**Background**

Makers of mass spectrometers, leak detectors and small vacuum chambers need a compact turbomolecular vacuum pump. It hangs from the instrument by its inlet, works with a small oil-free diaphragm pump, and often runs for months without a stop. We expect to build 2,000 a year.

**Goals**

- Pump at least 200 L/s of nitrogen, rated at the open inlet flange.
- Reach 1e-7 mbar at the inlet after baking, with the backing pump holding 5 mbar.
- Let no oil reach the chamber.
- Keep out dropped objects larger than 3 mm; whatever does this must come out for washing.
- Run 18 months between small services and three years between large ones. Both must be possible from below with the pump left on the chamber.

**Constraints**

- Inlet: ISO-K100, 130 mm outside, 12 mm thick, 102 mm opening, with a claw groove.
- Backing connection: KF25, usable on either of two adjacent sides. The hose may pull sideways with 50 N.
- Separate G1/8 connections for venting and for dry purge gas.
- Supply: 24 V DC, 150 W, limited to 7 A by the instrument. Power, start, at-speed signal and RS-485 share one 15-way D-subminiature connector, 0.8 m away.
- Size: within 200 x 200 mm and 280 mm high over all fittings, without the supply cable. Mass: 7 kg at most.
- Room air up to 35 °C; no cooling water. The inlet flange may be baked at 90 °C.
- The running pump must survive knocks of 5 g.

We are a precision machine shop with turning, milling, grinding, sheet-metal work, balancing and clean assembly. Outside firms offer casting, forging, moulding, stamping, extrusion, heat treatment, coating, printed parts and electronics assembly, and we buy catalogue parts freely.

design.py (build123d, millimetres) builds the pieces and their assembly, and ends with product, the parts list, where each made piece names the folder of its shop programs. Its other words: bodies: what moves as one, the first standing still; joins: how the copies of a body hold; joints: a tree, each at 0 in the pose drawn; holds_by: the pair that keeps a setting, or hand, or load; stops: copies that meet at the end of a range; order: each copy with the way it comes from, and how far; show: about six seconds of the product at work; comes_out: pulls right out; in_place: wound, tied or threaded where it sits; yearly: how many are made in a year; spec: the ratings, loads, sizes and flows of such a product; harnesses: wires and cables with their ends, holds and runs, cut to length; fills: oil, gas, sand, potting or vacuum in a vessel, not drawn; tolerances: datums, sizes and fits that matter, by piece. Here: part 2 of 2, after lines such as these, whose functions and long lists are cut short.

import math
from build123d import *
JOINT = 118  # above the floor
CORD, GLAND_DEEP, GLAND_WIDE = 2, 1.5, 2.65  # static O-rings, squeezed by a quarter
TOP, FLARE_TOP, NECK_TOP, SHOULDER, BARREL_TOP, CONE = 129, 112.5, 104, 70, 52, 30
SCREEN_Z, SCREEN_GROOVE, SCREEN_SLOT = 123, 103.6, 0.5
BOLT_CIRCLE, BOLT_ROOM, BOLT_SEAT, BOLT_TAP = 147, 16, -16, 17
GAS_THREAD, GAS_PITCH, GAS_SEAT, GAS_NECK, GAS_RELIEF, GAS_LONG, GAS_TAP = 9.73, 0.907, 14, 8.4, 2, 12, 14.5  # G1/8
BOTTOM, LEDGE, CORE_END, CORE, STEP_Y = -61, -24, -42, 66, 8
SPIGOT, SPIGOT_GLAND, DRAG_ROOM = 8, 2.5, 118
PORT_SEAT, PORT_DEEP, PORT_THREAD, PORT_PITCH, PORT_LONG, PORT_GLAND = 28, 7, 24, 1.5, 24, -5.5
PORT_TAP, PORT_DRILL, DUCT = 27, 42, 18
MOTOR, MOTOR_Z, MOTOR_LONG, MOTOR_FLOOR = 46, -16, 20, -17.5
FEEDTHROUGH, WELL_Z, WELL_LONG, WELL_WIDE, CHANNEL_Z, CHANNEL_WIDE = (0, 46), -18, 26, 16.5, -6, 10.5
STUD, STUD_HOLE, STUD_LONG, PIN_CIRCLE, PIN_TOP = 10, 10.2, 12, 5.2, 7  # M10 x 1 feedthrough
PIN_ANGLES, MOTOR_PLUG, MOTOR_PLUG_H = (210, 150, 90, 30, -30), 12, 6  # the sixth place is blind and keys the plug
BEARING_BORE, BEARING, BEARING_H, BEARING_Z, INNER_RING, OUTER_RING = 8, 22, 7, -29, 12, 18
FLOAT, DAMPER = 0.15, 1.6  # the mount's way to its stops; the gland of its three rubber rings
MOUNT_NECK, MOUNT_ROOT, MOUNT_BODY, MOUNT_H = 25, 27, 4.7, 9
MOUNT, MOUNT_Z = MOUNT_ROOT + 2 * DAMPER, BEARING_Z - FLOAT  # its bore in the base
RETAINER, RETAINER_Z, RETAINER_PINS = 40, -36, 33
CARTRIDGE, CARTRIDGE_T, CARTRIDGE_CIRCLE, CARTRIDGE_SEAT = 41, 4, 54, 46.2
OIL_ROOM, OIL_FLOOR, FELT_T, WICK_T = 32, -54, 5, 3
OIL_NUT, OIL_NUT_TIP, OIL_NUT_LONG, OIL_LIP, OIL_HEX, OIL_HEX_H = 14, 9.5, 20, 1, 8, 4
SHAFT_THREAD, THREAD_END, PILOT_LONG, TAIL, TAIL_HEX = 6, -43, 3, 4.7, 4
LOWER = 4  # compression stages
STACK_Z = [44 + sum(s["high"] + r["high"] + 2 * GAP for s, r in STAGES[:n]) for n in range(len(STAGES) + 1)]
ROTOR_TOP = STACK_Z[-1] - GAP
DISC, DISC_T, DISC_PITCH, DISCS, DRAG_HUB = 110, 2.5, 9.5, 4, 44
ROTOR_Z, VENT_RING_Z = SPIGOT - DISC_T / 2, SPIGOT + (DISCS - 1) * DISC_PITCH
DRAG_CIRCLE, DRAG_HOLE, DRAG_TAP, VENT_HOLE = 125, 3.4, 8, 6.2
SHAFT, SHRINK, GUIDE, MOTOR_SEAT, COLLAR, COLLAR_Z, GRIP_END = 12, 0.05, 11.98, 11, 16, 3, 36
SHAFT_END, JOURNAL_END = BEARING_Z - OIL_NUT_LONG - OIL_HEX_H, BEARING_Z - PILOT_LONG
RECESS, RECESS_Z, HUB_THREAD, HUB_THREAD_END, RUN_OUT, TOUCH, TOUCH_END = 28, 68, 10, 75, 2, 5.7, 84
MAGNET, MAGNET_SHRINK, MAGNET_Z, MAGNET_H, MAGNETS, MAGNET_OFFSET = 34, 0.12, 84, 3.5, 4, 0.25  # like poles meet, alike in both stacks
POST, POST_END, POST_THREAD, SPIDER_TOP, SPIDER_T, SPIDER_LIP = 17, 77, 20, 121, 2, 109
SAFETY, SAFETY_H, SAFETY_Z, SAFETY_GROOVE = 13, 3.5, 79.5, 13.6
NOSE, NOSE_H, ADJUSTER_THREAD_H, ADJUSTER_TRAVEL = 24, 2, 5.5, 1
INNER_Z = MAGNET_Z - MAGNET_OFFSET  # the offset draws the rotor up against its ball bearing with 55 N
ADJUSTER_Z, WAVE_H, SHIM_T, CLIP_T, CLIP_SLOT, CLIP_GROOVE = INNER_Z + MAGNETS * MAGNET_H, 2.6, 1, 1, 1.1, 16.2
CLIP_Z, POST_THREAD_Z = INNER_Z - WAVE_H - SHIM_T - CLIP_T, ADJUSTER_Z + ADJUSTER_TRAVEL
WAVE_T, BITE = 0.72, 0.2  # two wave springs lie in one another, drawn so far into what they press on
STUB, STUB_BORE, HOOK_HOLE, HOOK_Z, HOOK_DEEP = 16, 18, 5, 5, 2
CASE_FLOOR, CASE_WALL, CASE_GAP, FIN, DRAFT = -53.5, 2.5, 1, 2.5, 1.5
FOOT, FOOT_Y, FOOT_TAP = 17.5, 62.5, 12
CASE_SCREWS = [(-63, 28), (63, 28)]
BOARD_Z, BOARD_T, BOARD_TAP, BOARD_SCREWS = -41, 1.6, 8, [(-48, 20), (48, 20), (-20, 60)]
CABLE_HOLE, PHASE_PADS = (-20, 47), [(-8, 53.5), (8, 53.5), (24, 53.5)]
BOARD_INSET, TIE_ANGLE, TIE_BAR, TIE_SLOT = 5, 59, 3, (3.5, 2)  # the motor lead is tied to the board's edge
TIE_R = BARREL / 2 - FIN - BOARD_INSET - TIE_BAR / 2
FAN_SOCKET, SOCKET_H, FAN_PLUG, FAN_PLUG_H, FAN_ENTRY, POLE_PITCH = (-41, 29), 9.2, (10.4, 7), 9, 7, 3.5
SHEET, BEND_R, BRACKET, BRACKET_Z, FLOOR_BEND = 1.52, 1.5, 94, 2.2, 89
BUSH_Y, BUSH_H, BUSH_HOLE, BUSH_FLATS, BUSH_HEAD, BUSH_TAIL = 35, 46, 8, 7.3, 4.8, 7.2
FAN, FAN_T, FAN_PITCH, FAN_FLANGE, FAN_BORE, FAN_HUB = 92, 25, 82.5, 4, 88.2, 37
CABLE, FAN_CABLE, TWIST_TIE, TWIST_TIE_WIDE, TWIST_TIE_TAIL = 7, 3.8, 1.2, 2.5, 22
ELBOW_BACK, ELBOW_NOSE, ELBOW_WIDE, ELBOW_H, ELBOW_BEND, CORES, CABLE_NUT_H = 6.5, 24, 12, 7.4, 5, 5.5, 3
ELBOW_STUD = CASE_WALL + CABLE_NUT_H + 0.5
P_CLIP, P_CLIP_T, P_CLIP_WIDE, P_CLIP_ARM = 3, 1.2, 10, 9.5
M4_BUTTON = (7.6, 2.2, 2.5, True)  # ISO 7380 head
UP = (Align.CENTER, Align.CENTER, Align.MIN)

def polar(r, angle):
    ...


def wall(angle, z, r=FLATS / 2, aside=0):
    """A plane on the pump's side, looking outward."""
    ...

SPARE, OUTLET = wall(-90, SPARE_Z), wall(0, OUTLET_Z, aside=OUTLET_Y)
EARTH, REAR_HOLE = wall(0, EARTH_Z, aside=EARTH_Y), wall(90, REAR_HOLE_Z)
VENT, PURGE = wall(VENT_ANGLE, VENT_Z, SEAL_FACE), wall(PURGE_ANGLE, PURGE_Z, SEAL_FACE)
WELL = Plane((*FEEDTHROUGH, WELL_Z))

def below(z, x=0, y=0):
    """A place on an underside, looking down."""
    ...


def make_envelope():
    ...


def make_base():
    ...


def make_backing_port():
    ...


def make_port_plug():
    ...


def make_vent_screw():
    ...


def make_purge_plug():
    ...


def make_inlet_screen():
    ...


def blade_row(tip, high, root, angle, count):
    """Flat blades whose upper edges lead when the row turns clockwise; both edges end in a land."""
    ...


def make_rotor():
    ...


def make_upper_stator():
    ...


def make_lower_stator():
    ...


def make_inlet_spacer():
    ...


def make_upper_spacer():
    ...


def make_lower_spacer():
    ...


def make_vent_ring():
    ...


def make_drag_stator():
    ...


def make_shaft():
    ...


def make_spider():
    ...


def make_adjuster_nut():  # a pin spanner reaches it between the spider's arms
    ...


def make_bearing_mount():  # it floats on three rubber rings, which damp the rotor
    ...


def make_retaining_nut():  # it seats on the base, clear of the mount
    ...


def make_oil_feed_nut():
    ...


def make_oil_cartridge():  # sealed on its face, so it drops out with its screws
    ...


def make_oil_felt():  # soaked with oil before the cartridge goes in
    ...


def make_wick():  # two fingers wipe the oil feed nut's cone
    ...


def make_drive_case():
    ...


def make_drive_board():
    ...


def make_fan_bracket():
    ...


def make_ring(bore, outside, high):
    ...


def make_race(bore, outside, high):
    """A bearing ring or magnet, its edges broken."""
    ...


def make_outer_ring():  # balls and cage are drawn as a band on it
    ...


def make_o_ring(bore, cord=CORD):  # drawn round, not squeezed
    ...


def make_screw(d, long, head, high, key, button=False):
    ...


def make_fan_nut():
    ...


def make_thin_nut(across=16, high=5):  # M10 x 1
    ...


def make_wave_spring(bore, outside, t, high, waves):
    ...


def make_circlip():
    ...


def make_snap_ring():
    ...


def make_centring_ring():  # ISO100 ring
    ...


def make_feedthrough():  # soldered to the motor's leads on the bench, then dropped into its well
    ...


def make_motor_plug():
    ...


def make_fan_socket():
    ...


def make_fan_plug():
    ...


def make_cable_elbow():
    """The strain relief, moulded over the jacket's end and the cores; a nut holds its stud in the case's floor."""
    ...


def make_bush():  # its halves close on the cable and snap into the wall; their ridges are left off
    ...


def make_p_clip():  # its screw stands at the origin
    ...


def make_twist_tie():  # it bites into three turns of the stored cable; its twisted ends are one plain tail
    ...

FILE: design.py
def make_connector():
    """15-way D-subminiature plug in its metal hood; the cable enters at the origin along +x."""
    with BuildPart() as plug:
        with BuildSketch():
            Polygon((3, -8), (13, -20), (22, -20), (22, -14), (33, -14), (33, -20), (38, -20), (38, 0), (3, 0), align=None)
            mirror(about=Plane.XZ)
        extrude(amount=7.5, both=True)
        chamfer(edges().group_by(Axis.Z)[-1] + edges().group_by(Axis.Z)[0], 0.8)
        with Locations((28, 0, 7.5)):
            Box(8, 20, 1.2, mode=Mode.SUBTRACT)
        with Locations((15, 0, 7.5)), GridLocations(0, 20, 1, 2):
            Hole(2.5, 2)
        with BuildSketch(Plane.YZ):
            Circle(5.5)
        extrude(amount=3)
        for start, d, long in ((23, 5, 6), (23, 3, 20)):  # jack screws
            with BuildSketch(Plane.YZ.offset(start)), GridLocations(33.3, 0, 2, 1):
                Circle(d / 2)
            extrude(amount=long)
        with BuildSketch(Plane.YZ.offset(38)):
            Trapezoid(26.5, 9, 80)
            fillet(vertices(), 2.5)
            offset(amount=-0.5, mode=Mode.SUBTRACT)
            for y, pins in ((-1.4, 8), (1.4, 7)):
                with Locations((0, y)), GridLocations(2.74, 0, pins, 1):
                    Circle(0.5)
        extrude(amount=6)
    return plug.part


def make_fan_frame():
    with BuildPart() as frame:
        with BuildSketch(Plane.XY, Plane.XY.offset(FAN_T - FAN_FLANGE)):
            RectangleRounded(FAN, FAN, 4)
        extrude(amount=FAN_FLANGE)
        Cylinder(FAN / 2 - 0.2, FAN_T, align=UP)
        Hole(FAN_BORE / 2)
        Cylinder(FAN_HUB / 2, 3, align=UP)
        with PolarLocations(0, 2, angular_range=180):
            Box(FAN_BORE + 1, 4.2, 3, align=UP)
        with GridLocations(FAN_PITCH, FAN_PITCH, 2, 2):
            Hole(2.15)
        chamfer(faces().sort_by(Axis.Z)[-1].outer_wire().edges(), 0.4)
    return frame.part


def make_fan_rotor():
    blades = blade_row(FAN_BORE - 2.4, high=18, root=FAN_HUB - 6, angle=42, count=7)
    with BuildPart() as rotor:
        with Locations((0, 0, 3.4)):
            Cylinder(FAN_HUB / 2, 21, align=UP)
        with Locations((0, 0, 5)):
            add(blades)
    return rotor.part


# ---------------------------------------------------------------- assembly
PUMP = Pos(Z=JOINT)
FAN_Z = BRACKET_Z + SHEET
PLUG_AT, PLUG_TURN, COIL_SPLAY = (150, 172, 7.5), 50, 11
COIL = Plane((86, 120, 1.5 * CABLE + TWIST_TIE), polar(1, 14))  # where the coiled cable is tied, and the way it runs there
BUSH = wall(180, BRACKET_Z + BUSH_H, BRACKET / 2 + SHEET, -BUSH_Y)
FAN_CLIP = Plane((-FAN_PITCH / 2, FAN_PITCH / 2, FAN_Z + FAN_T), polar(1, -45))

if __name__ == "__main__":
    halves = (Rot(Z=0), Rot(Z=180))
    levels = [PUMP * Pos(Z=z) * Rot(Z=90 * (n % 2)) for n, z in enumerate(STACK_Z)]
    drag_levels = [PUMP * Pos(Z=SPIGOT + (n + 0.5) * DISC_PITCH) for n in range(DISCS - 1)]
    ports = [PUMP * OUTLET.location, PUMP * SPARE.location]
    gas_ports = [PUMP * VENT.location, PUMP * PURGE.location]
    feet = [below(JOINT + BOTTOM - SHEET, 0, y) for y in (-FOOT_Y, FOOT_Y)]
    fan_holes = list(GridLocations(FAN_PITCH, FAN_PITCH, 2, 2))
    drag_stator, lower_stator, upper_stator = make_drag_stator(), make_lower_stator(), make_upper_stator()
    assembly = Compound(children=[
        PUMP * make_base(),  # Base-1
        PUMP * make_envelope(),  # Envelope-1
        PUMP * Pos(Z=SPIGOT_GLAND + GLAND_WIDE / 2) * make_o_ring(131),  # Body O-ring-1
        *[PUMP * below(BOLT_SEAT) * at * make_screw(8, 30, 13, 8, 6) for at in PolarLocations(BOLT_CIRCLE / 2, 4, 45)],  # Body screw
        PUMP * Pos(Z=SCREEN_Z) * make_inlet_screen(),  # Inlet screen-1
        PUMP * Pos(Z=TOP + 2.65) * make_centring_ring(),  # Centring ring-1
        PUMP * Pos(Z=TOP + 2.65) * make_o_ring(110, 5.3),  # Inlet O-ring-1
        ports[0] * make_backing_port(),  # Backing port-1
        ports[1] * Rot(Z=-12) * make_port_plug(),  # Port plug-1
        *[at * Pos(Z=PORT_GLAND + GLAND_WIDE / 2) * make_o_ring(25) for at in ports],  # Port O-ring
        gas_ports[0] * make_vent_screw(),  # Vent screw-1
        gas_ports[1] * make_purge_plug(),  # Purge plug-1
        PUMP * WELL.location * make_feedthrough(),  # Feedthrough-1
        PUMP * WELL.location * Pos(Z=-GLAND_DEEP / 2) * make_o_ring(STUD),  # Feedthrough O-ring-1
        PUMP * below(LEDGE, *FEEDTHROUGH) * make_thin_nut(),  # Feedthrough nut-1
        PUMP * below(WELL_Z - STUD_LONG, *FEEDTHROUGH) * make_motor_plug(),  # Motor plug-1
        *[at * Pos(Z=-GLAND_DEEP / 2) * make_o_ring(9) for at in gas_ports],  # Small O-ring
        PUMP * EARTH.location * make_ring(4.3, 9, 0.5),  # Earth washer-1
        PUMP * EARTH.location * Pos(Z=0.5) * make_screw(4, 10, *M4_BUTTON),  # Earth screw-1
        PUMP * make_rotor(),  # Rotor-1
        PUMP * make_shaft(),  # Shaft-1
        PUMP * Pos(Z=RECESS_Z) * make_thin_nut(),  # Rotor nut-1
        PUMP * below(COLLAR_Z) * make_race(MOTOR_SEAT, 19, 18),  # Motor rotor-1
        PUMP * Pos(Z=MOTOR_Z) * make_race(21, MOTOR, MOTOR_LONG),  # Motor stator-1
        *[at * half * drag_stator for at in drag_levels for half in halves],  # Drag stator
        *[PUMP * Pos(Z=VENT_RING_Z) * at * make_screw(3, 35, 5.5, 3, 2.5) for at in PolarLocations(DRAG_CIRCLE / 2, 4, 45)],  # Drag screw
        PUMP * Pos(Z=VENT_RING_Z) * make_vent_ring(),  # Vent ring-1
        *[at * half * lower_stator for at in levels[:LOWER] for half in halves],  # Lower stator
        *[at * half * upper_stator for at in levels[LOWER:-1] for half in halves],  # Upper stator
        *[at * make_lower_spacer() for at in levels[:LOWER]],  # Lower spacer
        levels[LOWER] * make_upper_spacer(),  # Upper spacer-1
        levels[-2] * make_inlet_spacer(),  # Inlet spacer-1
        PUMP * Rot(Z=60) * make_spider(),  # Spider-1
        levels[-1] * Pos(Z=SPIDER_T + GLAND_DEEP / 2) * make_o_ring(SPIDER_LIP),  # Stack O-ring-1
        PUMP * Pos(Z=ADJUSTER_Z) * make_adjuster_nut(),  # Adjuster nut-1
        *[PUMP * Pos(Z=MAGNET_Z + n * MAGNET_H) * make_race(26, MAGNET, MAGNET_H) for n in range(MAGNETS)],  # Outer magnet
        *[PUMP * Pos(Z=INNER_Z + n * MAGNET_H) * make_race(POST, 25, MAGNET_H) for n in range(MAGNETS)],  # Inner magnet
        *[PUMP * Pos(Z=INNER_Z - WAVE_H + z) * make_wave_spring(17.2, 24, WAVE_T, WAVE_H - WAVE_T + BITE, 3) for z in (0, WAVE_T)],  # Magnet spring
        PUMP * Pos(Z=CLIP_Z + CLIP_T) * make_ring(POST, 24, SHIM_T),  # Shim-1
        PUMP * Pos(Z=CLIP_Z) * make_circlip(),  # Circlip-1
        PUMP * Pos(Z=SAFETY_Z) * make_race(6, SAFETY, SAFETY_H),  # Safety bearing-1
        PUMP * Pos(Z=SAFETY_Z - CLIP_T) * make_snap_ring(),  # Snap ring-1
        PUMP * Pos(Z=BEARING_Z) * make_bearing_mount(),  # Bearing mount-1
        PUMP * Pos(Z=MOUNT_Z + DAMPER + MOUNT_BODY / 2) * make_o_ring(MOUNT_ROOT),  # Radial damper-1
        *[PUMP * Pos(Z=MOUNT_Z + DAMPER / 2 + z) * make_o_ring(MOUNT_NECK) for z in (0, DAMPER + MOUNT_BODY)],  # Axial damper
        PUMP * Pos(Z=BEARING_Z) * make_outer_ring(),  # Bearing outer ring-1
        PUMP * Pos(Z=BEARING_Z) * make_race(BEARING_BORE, INNER_RING, BEARING_H),  # Bearing inner ring-1
        PUMP * Pos(Z=RETAINER_Z) * make_retaining_nut(),  # Retaining nut-1
        PUMP * Pos(Z=BEARING_Z) * make_oil_feed_nut(),  # Oil feed nut-1
        PUMP * Pos(Z=CORE_END) * make_oil_cartridge(),  # Oil cartridge-1
        PUMP * Pos(Z=CORE_END + GLAND_DEEP / 2) * make_o_ring(CARTRIDGE),  # Cartridge O-ring-1
        *[PUMP * Pos(Z=OIL_FLOOR + z) * make_oil_felt() for z in (0, FELT_T, 2 * FELT_T + WICK_T)],  # Oil felt
        PUMP * Pos(Z=OIL_FLOOR + 2 * FELT_T) * make_wick(),  # Wick-1
        *[PUMP * below(CORE_END - CARTRIDGE_T) * at * make_screw(4, 12, *M4_BUTTON) for at in PolarLocations(CARTRIDGE_CIRCLE / 2, 4, 45)],  # Cartridge screw
        PUMP * make_drive_case(),  # Drive case-1
        PUMP * Pos(Z=BOARD_Z) * make_drive_board(),  # Drive board-1
        *[PUMP * Pos(x, y, BOARD_Z + BOARD_T) * make_screw(3, 8, 5.5, 3, 2.5) for x, y in BOARD_SCREWS],  # Board screw
        *[PUMP * below(CASE_FLOOR, *at) * make_screw(4, 40, 7, 4, 3) for at in CASE_SCREWS],  # Case screw
        PUMP * Pos(*CABLE_HOLE, CASE_FLOOR) * make_cable_elbow(),  # Strain relief-1
        PUMP * Pos(*CABLE_HOLE, CASE_FLOOR + CASE_WALL) * make_thin_nut(14, CABLE_NUT_H),  # Cable nut-1
        Pos(PLUG_AT) * Rot(Z=PLUG_TURN) * make_connector(),  # Connector-1
        COIL.location * make_twist_tie(),  # Twist tie-1
        PUMP * below(BOARD_Z, *FAN_SOCKET) * make_fan_socket(),  # Fan socket-1
        PUMP * below(BOARD_Z - SOCKET_H, *FAN_SOCKET) * make_fan_plug(),  # Fan plug-1
        Pos(Z=BRACKET_Z) * make_fan_bracket(),  # Fan bracket-1
        BUSH.location * make_bush(),  # Fan cable bush-1
        FAN_CLIP.location * make_p_clip(),  # Fan lead clip-1
        *[at * make_ring(8.4, 16, 1.6) for at in feet],  # Foot washer
        *[at * Pos(Z=1.6) * make_screw(8, 12, 14, 4.4, 5, True) for at in feet],  # Foot screw
        below(FAN_Z + FAN_T) * make_fan_frame(),  # Fan frame-1
        below(FAN_Z + FAN_T) * make_fan_rotor(),  # Fan rotor-1
        *[at * below(BRACKET_Z) * make_screw(4, 35, *M4_BUTTON) for at in fan_holes],  # Fan screw
        *[at * Pos(Z=FAN_Z + FAN_T + clip) * make_fan_nut() for at, clip in zip(fan_holes, (0, 2 * P_CLIP_T, 0, 0))],  # Fan nut
    ])


def copies(name, count):
    return [f"{name}-{n + 1}" for n in range(count)]


def made(names, material, finish, **more):
    return {name: {"folder": name.lower().replace(" ", "_"), "material": material, "finish": finish, **more}
            for name in names.split(", ")}


def bought(name, material, finish, grams, **more):
    return {"bought": name, "material": material, "finish": finish, "grams": grams, **more}


def seal(bore):
    return {"bought": f"ORING {bore}x{CORD}", "material": "rubber FKM", "finish": "green rubber"}


def thread(male, d, pitch, start, end, on=Plane.XY):
    return {"male": male, "d": d, "pitch": pitch, "from": on.offset(start).origin, "to": on.offset(end).origin}


def put(names, way=(0, 0, 1), travel=40):
    return {"put": names if isinstance(names, list) else [names], "from": way, "travel": travel}


def put_halves(name, pair, level):
    return [put(f"{name}-{2 * pair + n + 1}", (*polar(1, 90 + 90 * (level % 2) + 180 * n), 0), 80) for n in (0, 1)]


def put_sealed(name, ring, way):
    """A fitting takes its O-ring over the thread and is then screwed in."""
    group = name[:-2].lower()
    return {"group": group, "steps": [{"put": [name]}, put(ring, -Vector(way))]}, put("@" + group, way)


def on_board(ref, **more):
    return {"board": "Drive board-1", "ref": ref, **more}


RISE, FALL, RIGHT, LEFT, BACK = (0, 0, 1), (0, 0, -1), (1, 0, 0), (-1, 0, 0), (0, 1, 0)
BOARD_UNDER, BOARD_TOP = JOINT + BOARD_Z, JOINT + BOARD_Z + BOARD_T

# ---------------------------------------------------------------- wiring
# Three phases and the winding's thermistor, in the order of the feedthrough's pins: (net, pad on the board, wire, amps)
MOTOR_WIRES = [("PHASE1", "u.1", "AWG20 PTFE brown", 4.6), ("PHASE2", "v.1", "AWG20 PTFE black", 4.6),
               ("PHASE3", "w.1", "AWG20 PTFE grey", 4.6),
               ("GND", "ntc.1", "AWG26 PTFE blue", 0.002), ("WINDING", "ntc.2", "AWG26 PTFE white", 0.002)]
PIN_TIPS, LEAD_Z = WELL.origin + (0, 0, JOINT + PIN_TOP), JOINT + CHANNEL_Z + 2
MOTOR_PLUG_AT = Vector(*FEEDTHROUGH, JOINT + WELL_Z - STUD_LONG - MOTOR_PLUG_H / 2) + (MOTOR_PLUG / 2, 0)
stator_leads = {  # soldered on the bench; vacuum epoxy holds them down in their channel, clear of the rotor
    "name": "Stator leads", "after": "Feedthrough-1",
    "ends": {"stator": {"on": "Motor stator-1", "by": "lead", "at": (0, MOTOR / 2, LEAD_Z), "out": BACK, "row": RIGHT, "pitch": 1.5},
             "pins": {"on": "Feedthrough-1", "by": "solder", "at": PIN_TIPS, "out": RISE,
                      "pins": {str(n): PIN_TIPS + polar(PIN_CIRCLE / 2, angle) for n, angle in enumerate(PIN_ANGLES, 1)}}},
    "holds": {"bond": {"by": "glue", "on": "Base-1", "at": (0, 34, LEAD_Z), "along": BACK}},
    "runs": [["stator", 11, "bond", 17, "pins"]],
    "wires": [[net, f"stator.{n}", f"pins.{n}", wire, amps] for n, (net, _, wire, amps) in enumerate(MOTOR_WIRES, 1)],
}
motor_lead = {  # a heat-stabilised tie relieves the solder joints; the loop lets it be plugged in before the case goes on
    "name": "Motor lead", "after": "Fan socket-1",
    "ends": {"u": on_board("J11"), "v": on_board("J21"), "w": on_board("J31"), "ntc": on_board("J5"),
             "plug": {"on": "Feedthrough-1", "drawn": "Motor plug-1", "by": "push-pull 5", "amps": 10, "keyed": "blind sixth place",
                      "at": MOTOR_PLUG_AT, "out": RIGHT, "after": "@drive"}},
    "holds": {"tie": {"tie": "Drive board-1", "at": (*polar(TIE_R, TIE_ANGLE), BOARD_TOP + 2), "along": (*polar(1, TIE_ANGLE - 90), 0)}},
    "runs": [["u", 50, (0, 58, 84), (20, 62, 83), "tie"], ["v", 35, (16, 59, 84), "tie"], ["w", 22, (26, 59, 84), "tie"],
             {"via": ["ntc", 50, (30, 40, 83), (27, 56, 82), "tie"], "cover": "twisted"},
             {"via": ["tie", 80, (50, 48, 85), (42, 38, 87), (20, 45, 86), "plug"], "cover": "braid"}],
    "wires": [[net, pad, f"plug.{n}", wire, amps] for n, (net, pad, wire, amps) in enumerate(MOTOR_WIRES, 1)],
}

# The supply cable's pairs, in the order of the header's pins: (net, pin of the D connector, colour, amps)
# Three pairs share the 4.6 A. The screen is clamped in the hood, and joins the green core in the strain relief.
SUPPLY_CORES = [("GND", 8, "black", 1.6), ("VIN", 1, "red", 1.6), ("GND", 13, "black", 1.6), ("VIN", 6, "red", 1.6),
                ("GND", 14, "black", 1.6), ("VIN", 11, "red", 1.6), ("GND", 2, "grey", 0.02), ("REMOTE", 3, "orange", 0.001),
                ("EARTH", 10, "green", 0), ("READY", 15, "violet", 0.02), ("A", 4, "white", 0.06), ("B", 7, "blue", 0.06)]
ELBOW = Vector(*CABLE_HOLE, JOINT + CASE_FLOOR - ELBOW_H / 2)
INNER_TURN, OUTER_TURN = ([COIL.from_local_coords(Vector(0, r, z) + polar(r, 90 * n)) for n, z in enumerate(heights)]
                          for r, heights in ((60, (7, 5, -4)), (66, (-8, -8, -4))))
supply_cable = {  # 1 m; its crimps pass hole and nut without their housing, and their loop lets the board be plugged in above the case
    "name": "Supply cable", "after": "Cable nut-1",
    "ends": {"dsub": {"on": "Connector-1", "drawn": "Connector-1", "by": "D-sub 15", "at": PLUG_AT, "out": (*polar(-1, PLUG_TURN), 0)},
             "jacket": {"by": "strip", "at": ELBOW + (ELBOW_BEND, 0), "along": LEFT},
             "drive": on_board("J1", fitted_in_place=True)},
    "holds": {"relief": {"by": "Strain relief-1", "at": ELBOW + (ELBOW_NOSE - 3, 0), "along": LEFT},
              **{name: {"by": "Twist tie-1", "after": "Twist tie-1", "at": COIL.offset(level * CABLE).origin,
                        "along": COIL.x_dir.rotate(Axis.Z, level * COIL_SPLAY)}
                 for level, name in enumerate(("lower turn", "middle turn", "upper turn"), -1)}},
    "runs": [["jacket", 16, "relief", 131, (30, 56, 55), (58, 104, 25), "upper turn"],
             ["upper turn", 375, *INNER_TURN, "lower turn", 415, *OUTER_TURN, "middle turn", 87, "dsub"],
             ["jacket", 75, (-20, 47, 68), (-14, 49, 74), (-7, 45, 73), (-16, 39, 73), (-30, 41, 74), "drive"]],
    "cables": [{"kind": "12x0.22 screened twisted pair cable", "d": CABLE, "from": "dsub", "to": "jacket",
                "cores": [[net, str(pin), str(n), colour, amps] for n, (net, pin, colour, amps) in enumerate(SUPPLY_CORES, 1)]}],
    "wires": [[net, f"jacket.{n}", f"drive.{n}", f"0.22 mm2 PTFE {colour}", amps]
              for n, (net, _, colour, amps) in enumerate(SUPPLY_CORES, 1)],
}

FAN_CORES, FAN_AMPS = [("FAN", "1", "red"), ("GND", "2", "black")], 0.125  # (net, pole, colour); 3 W behind a 0.3 A fuse
FAN_PLUG_AT = Vector(*FAN_SOCKET, BOARD_UNDER - SOCKET_H - FAN_ENTRY) - (FAN_PLUG[0] / 2, 0)
FAN_LEAD_AT, FAN_CLIP_AT = (2 - FAN_BORE / 2, 0, FAN_Z + FAN_T), FAN_CLIP.from_local_coords((P_CLIP_ARM, 0, P_CLIP / 2 + P_CLIP_T))
cooler_cable = {  # the clip keeps the fan's leads off its blades; the loop outside lets the cooler be laid aside to reach the plug
    "name": "Cooler cable", "after": "Fan cable bush-1",
    "ends": {"fan": {"on": "Fan frame-1", "by": "lead", "at": FAN_LEAD_AT, "out": RISE, "row": RIGHT, "pitch": 1.5},
             "splice": {"by": "splice", "at": BUSH.offset(-17).origin, "along": LEFT},
             "plug": {"on": "Fan plug-1", "by": "ferrule", "at": FAN_PLUG_AT, "out": LEFT, "row": BACK, "pitch": POLE_PITCH}},
    "holds": {"clip": {"by": "Fan lead clip-1", "at": FAN_CLIP_AT, "along": FAN_CLIP.y_dir},
              "bush": {"by": "Fan cable bush-1", "at": BUSH.origin, "along": LEFT}},
    "runs": [{"via": ["fan", 42, "clip", 38, (-20, 40, 40), "splice"], "cover": "twisted"}, ["splice", 17, "bush"],
             {"via": ["bush", 152, (-59, 35, 48), (-69, 35, 42), (-77, 35, 31), (-82, 33, 18), (-81, 27, 7), (-76, 18, 3), (-70, 9, 7),
                      (-66, 5, 17), (-65, 7, 28), (-65, 25, 54), (-57, 29, 61), "plug"], "dressed": True}],
    "cables": [{"kind": "2x0.25 grey cable", "d": FAN_CABLE, "from": "splice", "to": "plug",
                "cores": [[net, pole, pole, colour, FAN_AMPS] for net, pole, colour in FAN_CORES]}],
    "wires": [[net, f"fan.{pole}", f"splice.{pole}", f"AWG24 {colour}", FAN_AMPS] for net, pole, colour in FAN_CORES],
}

MOTOR_NAME = "frameless brushless motor 46 x 20, 24 V 110 W, 60000 rpm, vacuum-potted, 10k thermistor in the winding"
BEARING_NAME = "hybrid ceramic ball bearing 8 x 22 x 7, P4, open, phenolic cage, 90000 rpm in oil"
FAN_NAME = "axial fan 92 x 92 x 25, 24 V, 87 m3/h"
INLET_SEAL = "centering ring ISO100 with 110 x 5.3 FKM O-ring"
ALUMINIUM, STAINLESS = "aluminium 6061-T6", "stainless steel 304"

product = {
    "name": "Compound turbomolecular vacuum pump, 240 L/s class",
    "yearly": 2000,
    "pieces": {
        **made("Base", ALUMINIUM, "aluminium", threads=[
            thread(False, RETAINER, 1, RETAINER_Z, MOUNT_Z - RUN_OUT), thread(False, GAS_THREAD, GAS_PITCH, -GLAND_DEEP, -GAS_TAP, PURGE),
            *[thread(False, PORT_THREAD, PORT_PITCH, -PORT_DEEP, -PORT_TAP, on) for on in (OUTLET, SPARE)]]),
        **made("Envelope", ALUMINIUM, "aluminium", threads=[thread(False, GAS_THREAD, GAS_PITCH, -GLAND_DEEP, -GAS_TAP, VENT)]),
        **made("Spider", ALUMINIUM, "aluminium", threads=[thread(True, POST_THREAD, 0.5, POST_THREAD_Z, ROTOR_TOP)]),
        **made("Adjuster nut", STAINLESS, "stainless", threads=[thread(False, POST_THREAD, 0.5, 0, ADJUSTER_THREAD_H)]),
        **made("Backing port", STAINLESS, "stainless", threads=[thread(True, PORT_THREAD, PORT_PITCH, -PORT_DEEP - 3, -PORT_LONG)]),
        **made("Port plug", ALUMINIUM, "aluminium", threads=[thread(True, PORT_THREAD, PORT_PITCH, -PORT_DEEP - 3, -PORT_LONG)]),
        **made("Vent screw, Purge plug", ALUMINIUM, "black anodised", threads=[thread(True, GAS_THREAD, GAS_PITCH, -GAS_RELIEF, -GAS_LONG)]),
        **made("Retaining nut", STAINLESS, "stainless", threads=[thread(True, RETAINER, 1, 0, MOUNT_Z - RETAINER_Z)]),
        **made("Shaft", "stainless steel 420", "stainless", threads=[
            thread(True, SHAFT_THREAD, 1, THREAD_END, JOURNAL_END - RUN_OUT), thread(True, HUB_THREAD, 1, RECESS_Z - 1, HUB_THREAD_END)]),
        **made("Oil feed nut", STAINLESS, "stainless", threads=[thread(False, SHAFT_THREAD, 1, -PILOT_LONG - 0.5, -OIL_NUT_LONG)]),
        **made("Rotor", "aluminium 7075-T6", "aluminium"),
        **made("Upper stator, Lower stator", "aluminium 5052-H32", "aluminium"),
        **made("Drag stator, Inlet spacer, Upper spacer, Lower spacer, Vent ring, Oil cartridge", ALUMINIUM, "aluminium"),
        **made("Bearing mount", STAINLESS, "stainless"),
        **made("Inlet screen", STAINLESS, "stainless", flexible=True),
        **made("Oil felt, Wick", "felt", "white felt"),
        **made("Drive case", "aluminium A380", "cast aluminium"),
        **made("Drive board", "FR4", "green"),
        **made("Fan bracket", "steel DC01", "black paint"),
        "Centring ring": bought(INLET_SEAL, STAINLESS, "stainless", 80),
        "Inlet O-ring": bought(INLET_SEAL, "rubber FKM", "#1f6b45 rubber", 15),
        "Body O-ring": seal(131), "Stack O-ring": seal(SPIDER_LIP), "Cartridge O-ring": seal(CARTRIDGE),
        "Port O-ring": seal(25), "Small O-ring": seal(9), "Feedthrough O-ring": seal(STUD),
        "Radial damper": seal(MOUNT_ROOT), "Axial damper": seal(MOUNT_NECK),
        "Motor stator": bought(MOTOR_NAME, "laminated steel and copper, potted", "black plastic", 150),
        "Motor rotor": bought(MOTOR_NAME, "samarium-cobalt magnet in a steel sleeve", "steel", 27),
        "Feedthrough": bought("hermetic bulkhead feedthrough M10 x 1, 5 pins, keyed, 10 A", STAINLESS, "stainless", 15,
                              threads=[thread(True, STUD, 1, -3, -STUD_LONG)]),
        "Motor plug": bought("push-on socket for the 5-pin feedthrough, keyed, 10 A, side entry", "PEEK", "beige plastic", 2),
        "Outer magnet": bought("ring magnet 34 x 26 x 3.5, outside ground to js4, magnetised along", "samarium-cobalt magnet", "nickel", 11),
        "Inner magnet": bought("ring magnet 25 x 17 x 3.5, magnetised along", "samarium-cobalt magnet", "nickel", 8),
        "Magnet spring": bought("nested wave spring 17 x 24, 4 turns of 0.18, free height 3.7, 90 N at 1.9",
                                "stainless spring steel 301", "stainless", 1.2, flexible=True),  # drawn as one ring
        "Shim": bought("shim ring 17 x 24 x 1, steel, DIN 988", "steel", "steel", 1.8),
        "Circlip": bought("shaft circlip DIN 471 17 x 1, groove 16.2 x 1.1", "spring steel", "steel", 0.8, flexible=True),
        "Snap ring": bought("bore snap ring 13 x 1, without lugs, groove 13.6 x 1.1", "spring steel", "steel", 0.4, flexible=True),
        "Safety bearing": bought("dry hybrid ceramic ball bearing 6 x 13 x 3.5, open, full complement",
                                 "stainless steel 440C", "stainless", 2),  # 0.15 clear of the shaft's tip; drawn as one ring
        "Bearing outer ring": bought(BEARING_NAME, "stainless steel 440C", "stainless", 8),
        "Bearing inner ring": bought(BEARING_NAME, "stainless steel 440C", "stainless", 3),
        **{name: {"bought": standard, "material": "stainless steel A2", "finish": "stainless"} for name, standard in {
            "Body screw": "ISO4762 M8x30", "Case screw": "ISO4762 M4x40", "Board screw": "ISO4762 M3x8", "Drag screw": "ISO4762 M3x35",
            "Rotor nut": "ISO4035 M10x1", "Feedthrough nut": "ISO4035 M10x1",
            "Cartridge screw": "ISO7380 M4x12", "Earth screw": "ISO7380 M4x10", "Earth washer": "DIN137 M4",
            "Foot screw": "ISO7380 M8x12", "Foot washer": "ISO7089 M8", "Fan screw": "ISO7380 M4x35", "Fan nut": "ISO10511 M4"}.items()},
        "Fan frame": bought(FAN_NAME, "pbt, glass-filled", "black plastic", 50),
        "Fan rotor": bought(FAN_NAME, "pbt, glass-filled", "dark grey plastic", 34),
        "Connector": bought("D-subminiature plug, 15-way, metal hood", "zinc", "nickel", 40),
        "Strain relief": bought("moulded right-angle strain relief for 7 mm cable, stud M10 x 1", "PA6", "black plastic", 2,
                                threads=[thread(True, STUD, 1, 1, ELBOW_STUD)]),
        "Cable nut": bought("thin panel nut M10x1, hexagon 14, 3 thick, brass", "brass", "nickel", 2.5,
                            threads=[thread(False, STUD, 1, 0, CABLE_NUT_H)]),
        "Fan socket": bought("pluggable terminal header, 2 poles, 3.5 pitch, upright", "PA6", "green plastic", 1),
        "Fan plug": bought("pluggable terminal plug, 2 poles, 3.5 pitch, side entry", "PA6", "green plastic", 2),
        "Fan cable bush": bought("strain relief bushing, hole 8 x 7.3, round cord 3.8", "PA6", "black plastic", 0.5),
        "Twist tie": bought("twist tie, plastic-coated wire 2.5 x 100", "PVC", "white plastic", 0.2, flexible=True),
        "Fan lead clip": bought("nylon P-clip 3 mm, 10 wide, M4, black", "PA6", "black plastic", 0.5, flexible=True),
    },
    "bodies": {
        "frame": ["Base-1"],
        "rotor": ["Rotor-1", "Shaft-1", "Rotor nut-1", "Motor rotor-1", "Bearing inner ring-1", "Oil feed nut-1", *copies("Outer magnet", MAGNETS)],
        "fan": ["Fan rotor-1"],
        "vent": ["Vent screw-1"],
    },

    "joins": [
        *[[name, "Rotor-1", "press"] for name in ("Shaft-1", *copies("Outer magnet", MAGNETS))],
        ["Motor rotor-1", "Shaft-1", "glue"], ["Motor stator-1", "Base-1", "glue"],
        ["Bearing outer ring-1", "Bearing mount-1", "press"], ["Safety bearing-1", "Spider-1", "press"],
        ["Inlet screen-1", "Envelope-1", "snap"], ["Inlet O-ring-1", "Envelope-1", "rests"],
        ["Wick-1", "Oil cartridge-1", "press"], ["Motor plug-1", "Feedthrough-1", "press"],
        ["Fan socket-1", "Drive board-1", "solder"], ["Fan plug-1", "Fan socket-1", "press"],
        ["Fan cable bush-1", "Fan bracket-1", "snap"],
    ],
    "tolerances": {  # both shrink fits keep their grip at full speed and 120 C
        "Rotor": {"features": [{"at": [SHAFT / 2, 0, GRIP_END / 2], "size": "JS5"},
                               {"at": [(MAGNET - MAGNET_SHRINK) / 2, 0, MAGNET_Z + MAGNET_H], "size": "JS6"}]},
        "Shaft": {"features": [{"at": [(SHAFT + SHRINK) / 2, 0, GRIP_END / 2], "size": "h5"}]},
    },
    "fills": [{"in": "Oil cartridge-1", "of": "synthetic turbopump oil", "litres": 0.004}],  # held in the felts
    "joints": [
        {"name": "spin", "type": "hinge", "on": "frame", "moves": "rotor", "at": [0, 0, JOINT + BEARING_Z + BEARING_H / 2], "axis": FALL},
        {"name": "fan", "type": "hinge", "on": "frame", "moves": "fan", "at": [0, 0, FAN_Z + FAN_T], "axis": RISE},
        {"name": "vent", "type": "screw", "on": "frame", "moves": "vent", "at": VENT.origin + (0, 0, JOINT), "axis": VENT.z_dir,
         "pitch": GAS_PITCH, "range": [0, 4320], "comes_out": True, "holds_by": ["Small O-ring-1", "Vent screw-1"]},
    ],
    "stops": [{"joint": "vent", "at": 0, "between": ["Vent screw-1", "Envelope-1"]}],
    "harnesses": [stator_leads, motor_lead, supply_cable, cooler_cable],
    "order": [
        {"put": ["Base-1"]}, put("Feedthrough O-ring-1"), put(["Motor stator-1", "Feedthrough-1"]), put("Feedthrough nut-1", FALL),
        *put_sealed("Backing port-1", "Port O-ring-1", OUTLET.z_dir), *put_sealed("Port plug-1", "Port O-ring-2", SPARE.z_dir),
        *put_sealed("Purge plug-1", "Small O-ring-2", PURGE.z_dir), put("Body O-ring-1"),
        {"group": "bearing", "steps": [{"put": ["Bearing mount-1"]}, put(["Bearing outer ring-1", "Bearing inner ring-1"], FALL),
                                       put("Radial damper-1"), put("Axial damper-2"), put("Axial damper-1", FALL)]},
        put("@bearing", FALL, 50), put("Retaining nut-1", FALL),
        {"group": "rotor", "steps": [{"put": ["Rotor-1"]}, put("Shaft-1", FALL, 90), *map(put, copies("Outer magnet", MAGNETS)),
                                     put("Rotor nut-1"), put("Motor rotor-1", FALL, 60)]},
        put("@rotor", RISE, 70), put("Oil feed nut-1", FALL),
        *[step for n in range(DISCS - 1) for step in put_halves("Drag stator", n, 0)],
        put(copies("Drag screw", 4)), put("Vent ring-1", RISE, 80),
        *[step for n in range(LOWER) for step in (*put_halves("Lower stator", n, n), put(f"Lower spacer-{n + 1}", RISE, 70))],
        *put_halves("Upper stator", 0, LOWER), put("Upper spacer-1", RISE, 50),
        *put_halves("Upper stator", 1, LOWER + 1), put("Inlet spacer-1", RISE, 50),
        {"group": "spider", "steps": [{"put": ["Spider-1"]}, *[put(name, FALL) for name in (
            "Safety bearing-1", "Snap ring-1", "Adjuster nut-1", *copies("Inner magnet", MAGNETS)[::-1],
            "Magnet spring-2", "Magnet spring-1", "Shim-1", "Circlip-1")]]},
        put("@spider"), put("Stack O-ring-1"), put("Envelope-1", RISE, 130), put(copies("Body screw", 4), FALL, 70),
        *put_sealed("Vent screw-1", "Small O-ring-1", VENT.z_dir),
        {"group": "cartridge", "steps": [{"put": ["Oil cartridge-1"]},
                                         *map(put, ("Cartridge O-ring-1", "Oil felt-1", "Oil felt-2", "Wick-1", "Oil felt-3"))]},
        put("@cartridge", FALL), put(copies("Cartridge screw", 4), FALL),
        {"group": "board", "steps": [{"put": ["Drive board-1"]}, put("Fan socket-1", FALL)]},
        {"group": "drive", "steps": [{"put": ["Drive case-1"]}, put("Strain relief-1", FALL), put("Cable nut-1"),
                                     put("@board"), put(copies("Board screw", 3))]},
        put("Motor plug-1", FALL), put("@drive", FALL), put(copies("Case screw", 2), FALL, 50),
        put("Earth washer-1", EARTH.z_dir), put("Earth screw-1", EARTH.z_dir),
        {"group": "cooler", "steps": [{"put": ["Fan bracket-1"]}, put(["Fan frame-1", "Fan rotor-1"], RISE, 60),
                                      put(copies("Fan screw", 4), FALL), put("Fan lead clip-1"), put(copies("Fan nut", 4)),
                                      put("Fan cable bush-1", LEFT)]},
        put("Fan plug-1", FALL),  # it is screwed to the cable once that is through the bracket
        put("@cooler", FALL), put(copies("Foot washer", 2), FALL, 60), put(copies("Foot screw", 2), FALL, 70),
        put("Inlet screen-1"), put(["Centring ring-1", "Inlet O-ring-1"]),
        put("Connector-1"),  # it comes on the cable with the strain relief; laid down last
        {"put": ["Twist tie-1"], "in_place": "tied"},
    ],
    "show": [
        {"move": {"spin": 360, "fan": 360}, "seconds": 1.5},
        {"move": {"spin": 2520, "fan": 1440}, "seconds": 3, "steady": True},
        {"move": {"spin": 2880, "vent": 540}, "seconds": 1.5},
    ],
    "spec": {
        "mates": [["Envelope-1", "ISO-K100 flange", [0, 0, JOINT + TOP], RISE],
                  ["Backing port-1", "KF25 flange", OUTLET.offset(STUB).origin + (0, 0, JOINT), OUTLET.z_dir],
                  ["Envelope-1", "G1/8"], ["Base-1", "G1/8"]],
        "vacuum": ["Envelope-1", "Base-1", "Backing port-1", "Port plug-1", "Oil cartridge-1", "Vent screw-1", "Purge plug-1",
                   "Feedthrough-1"],
        "volts": 24, "watts": 110,
        "mbar": 6e-8, "bake_c": 100, "rpm": 60000, "grams": 6100, "size": [None, None, 254],
        "flows": [{"of": "nitrogen", "in": [0, 0, JOINT + TOP + 6], "out": OUTLET.offset(STUB - 6).origin + (0, 0, JOINT)}],
    },
}
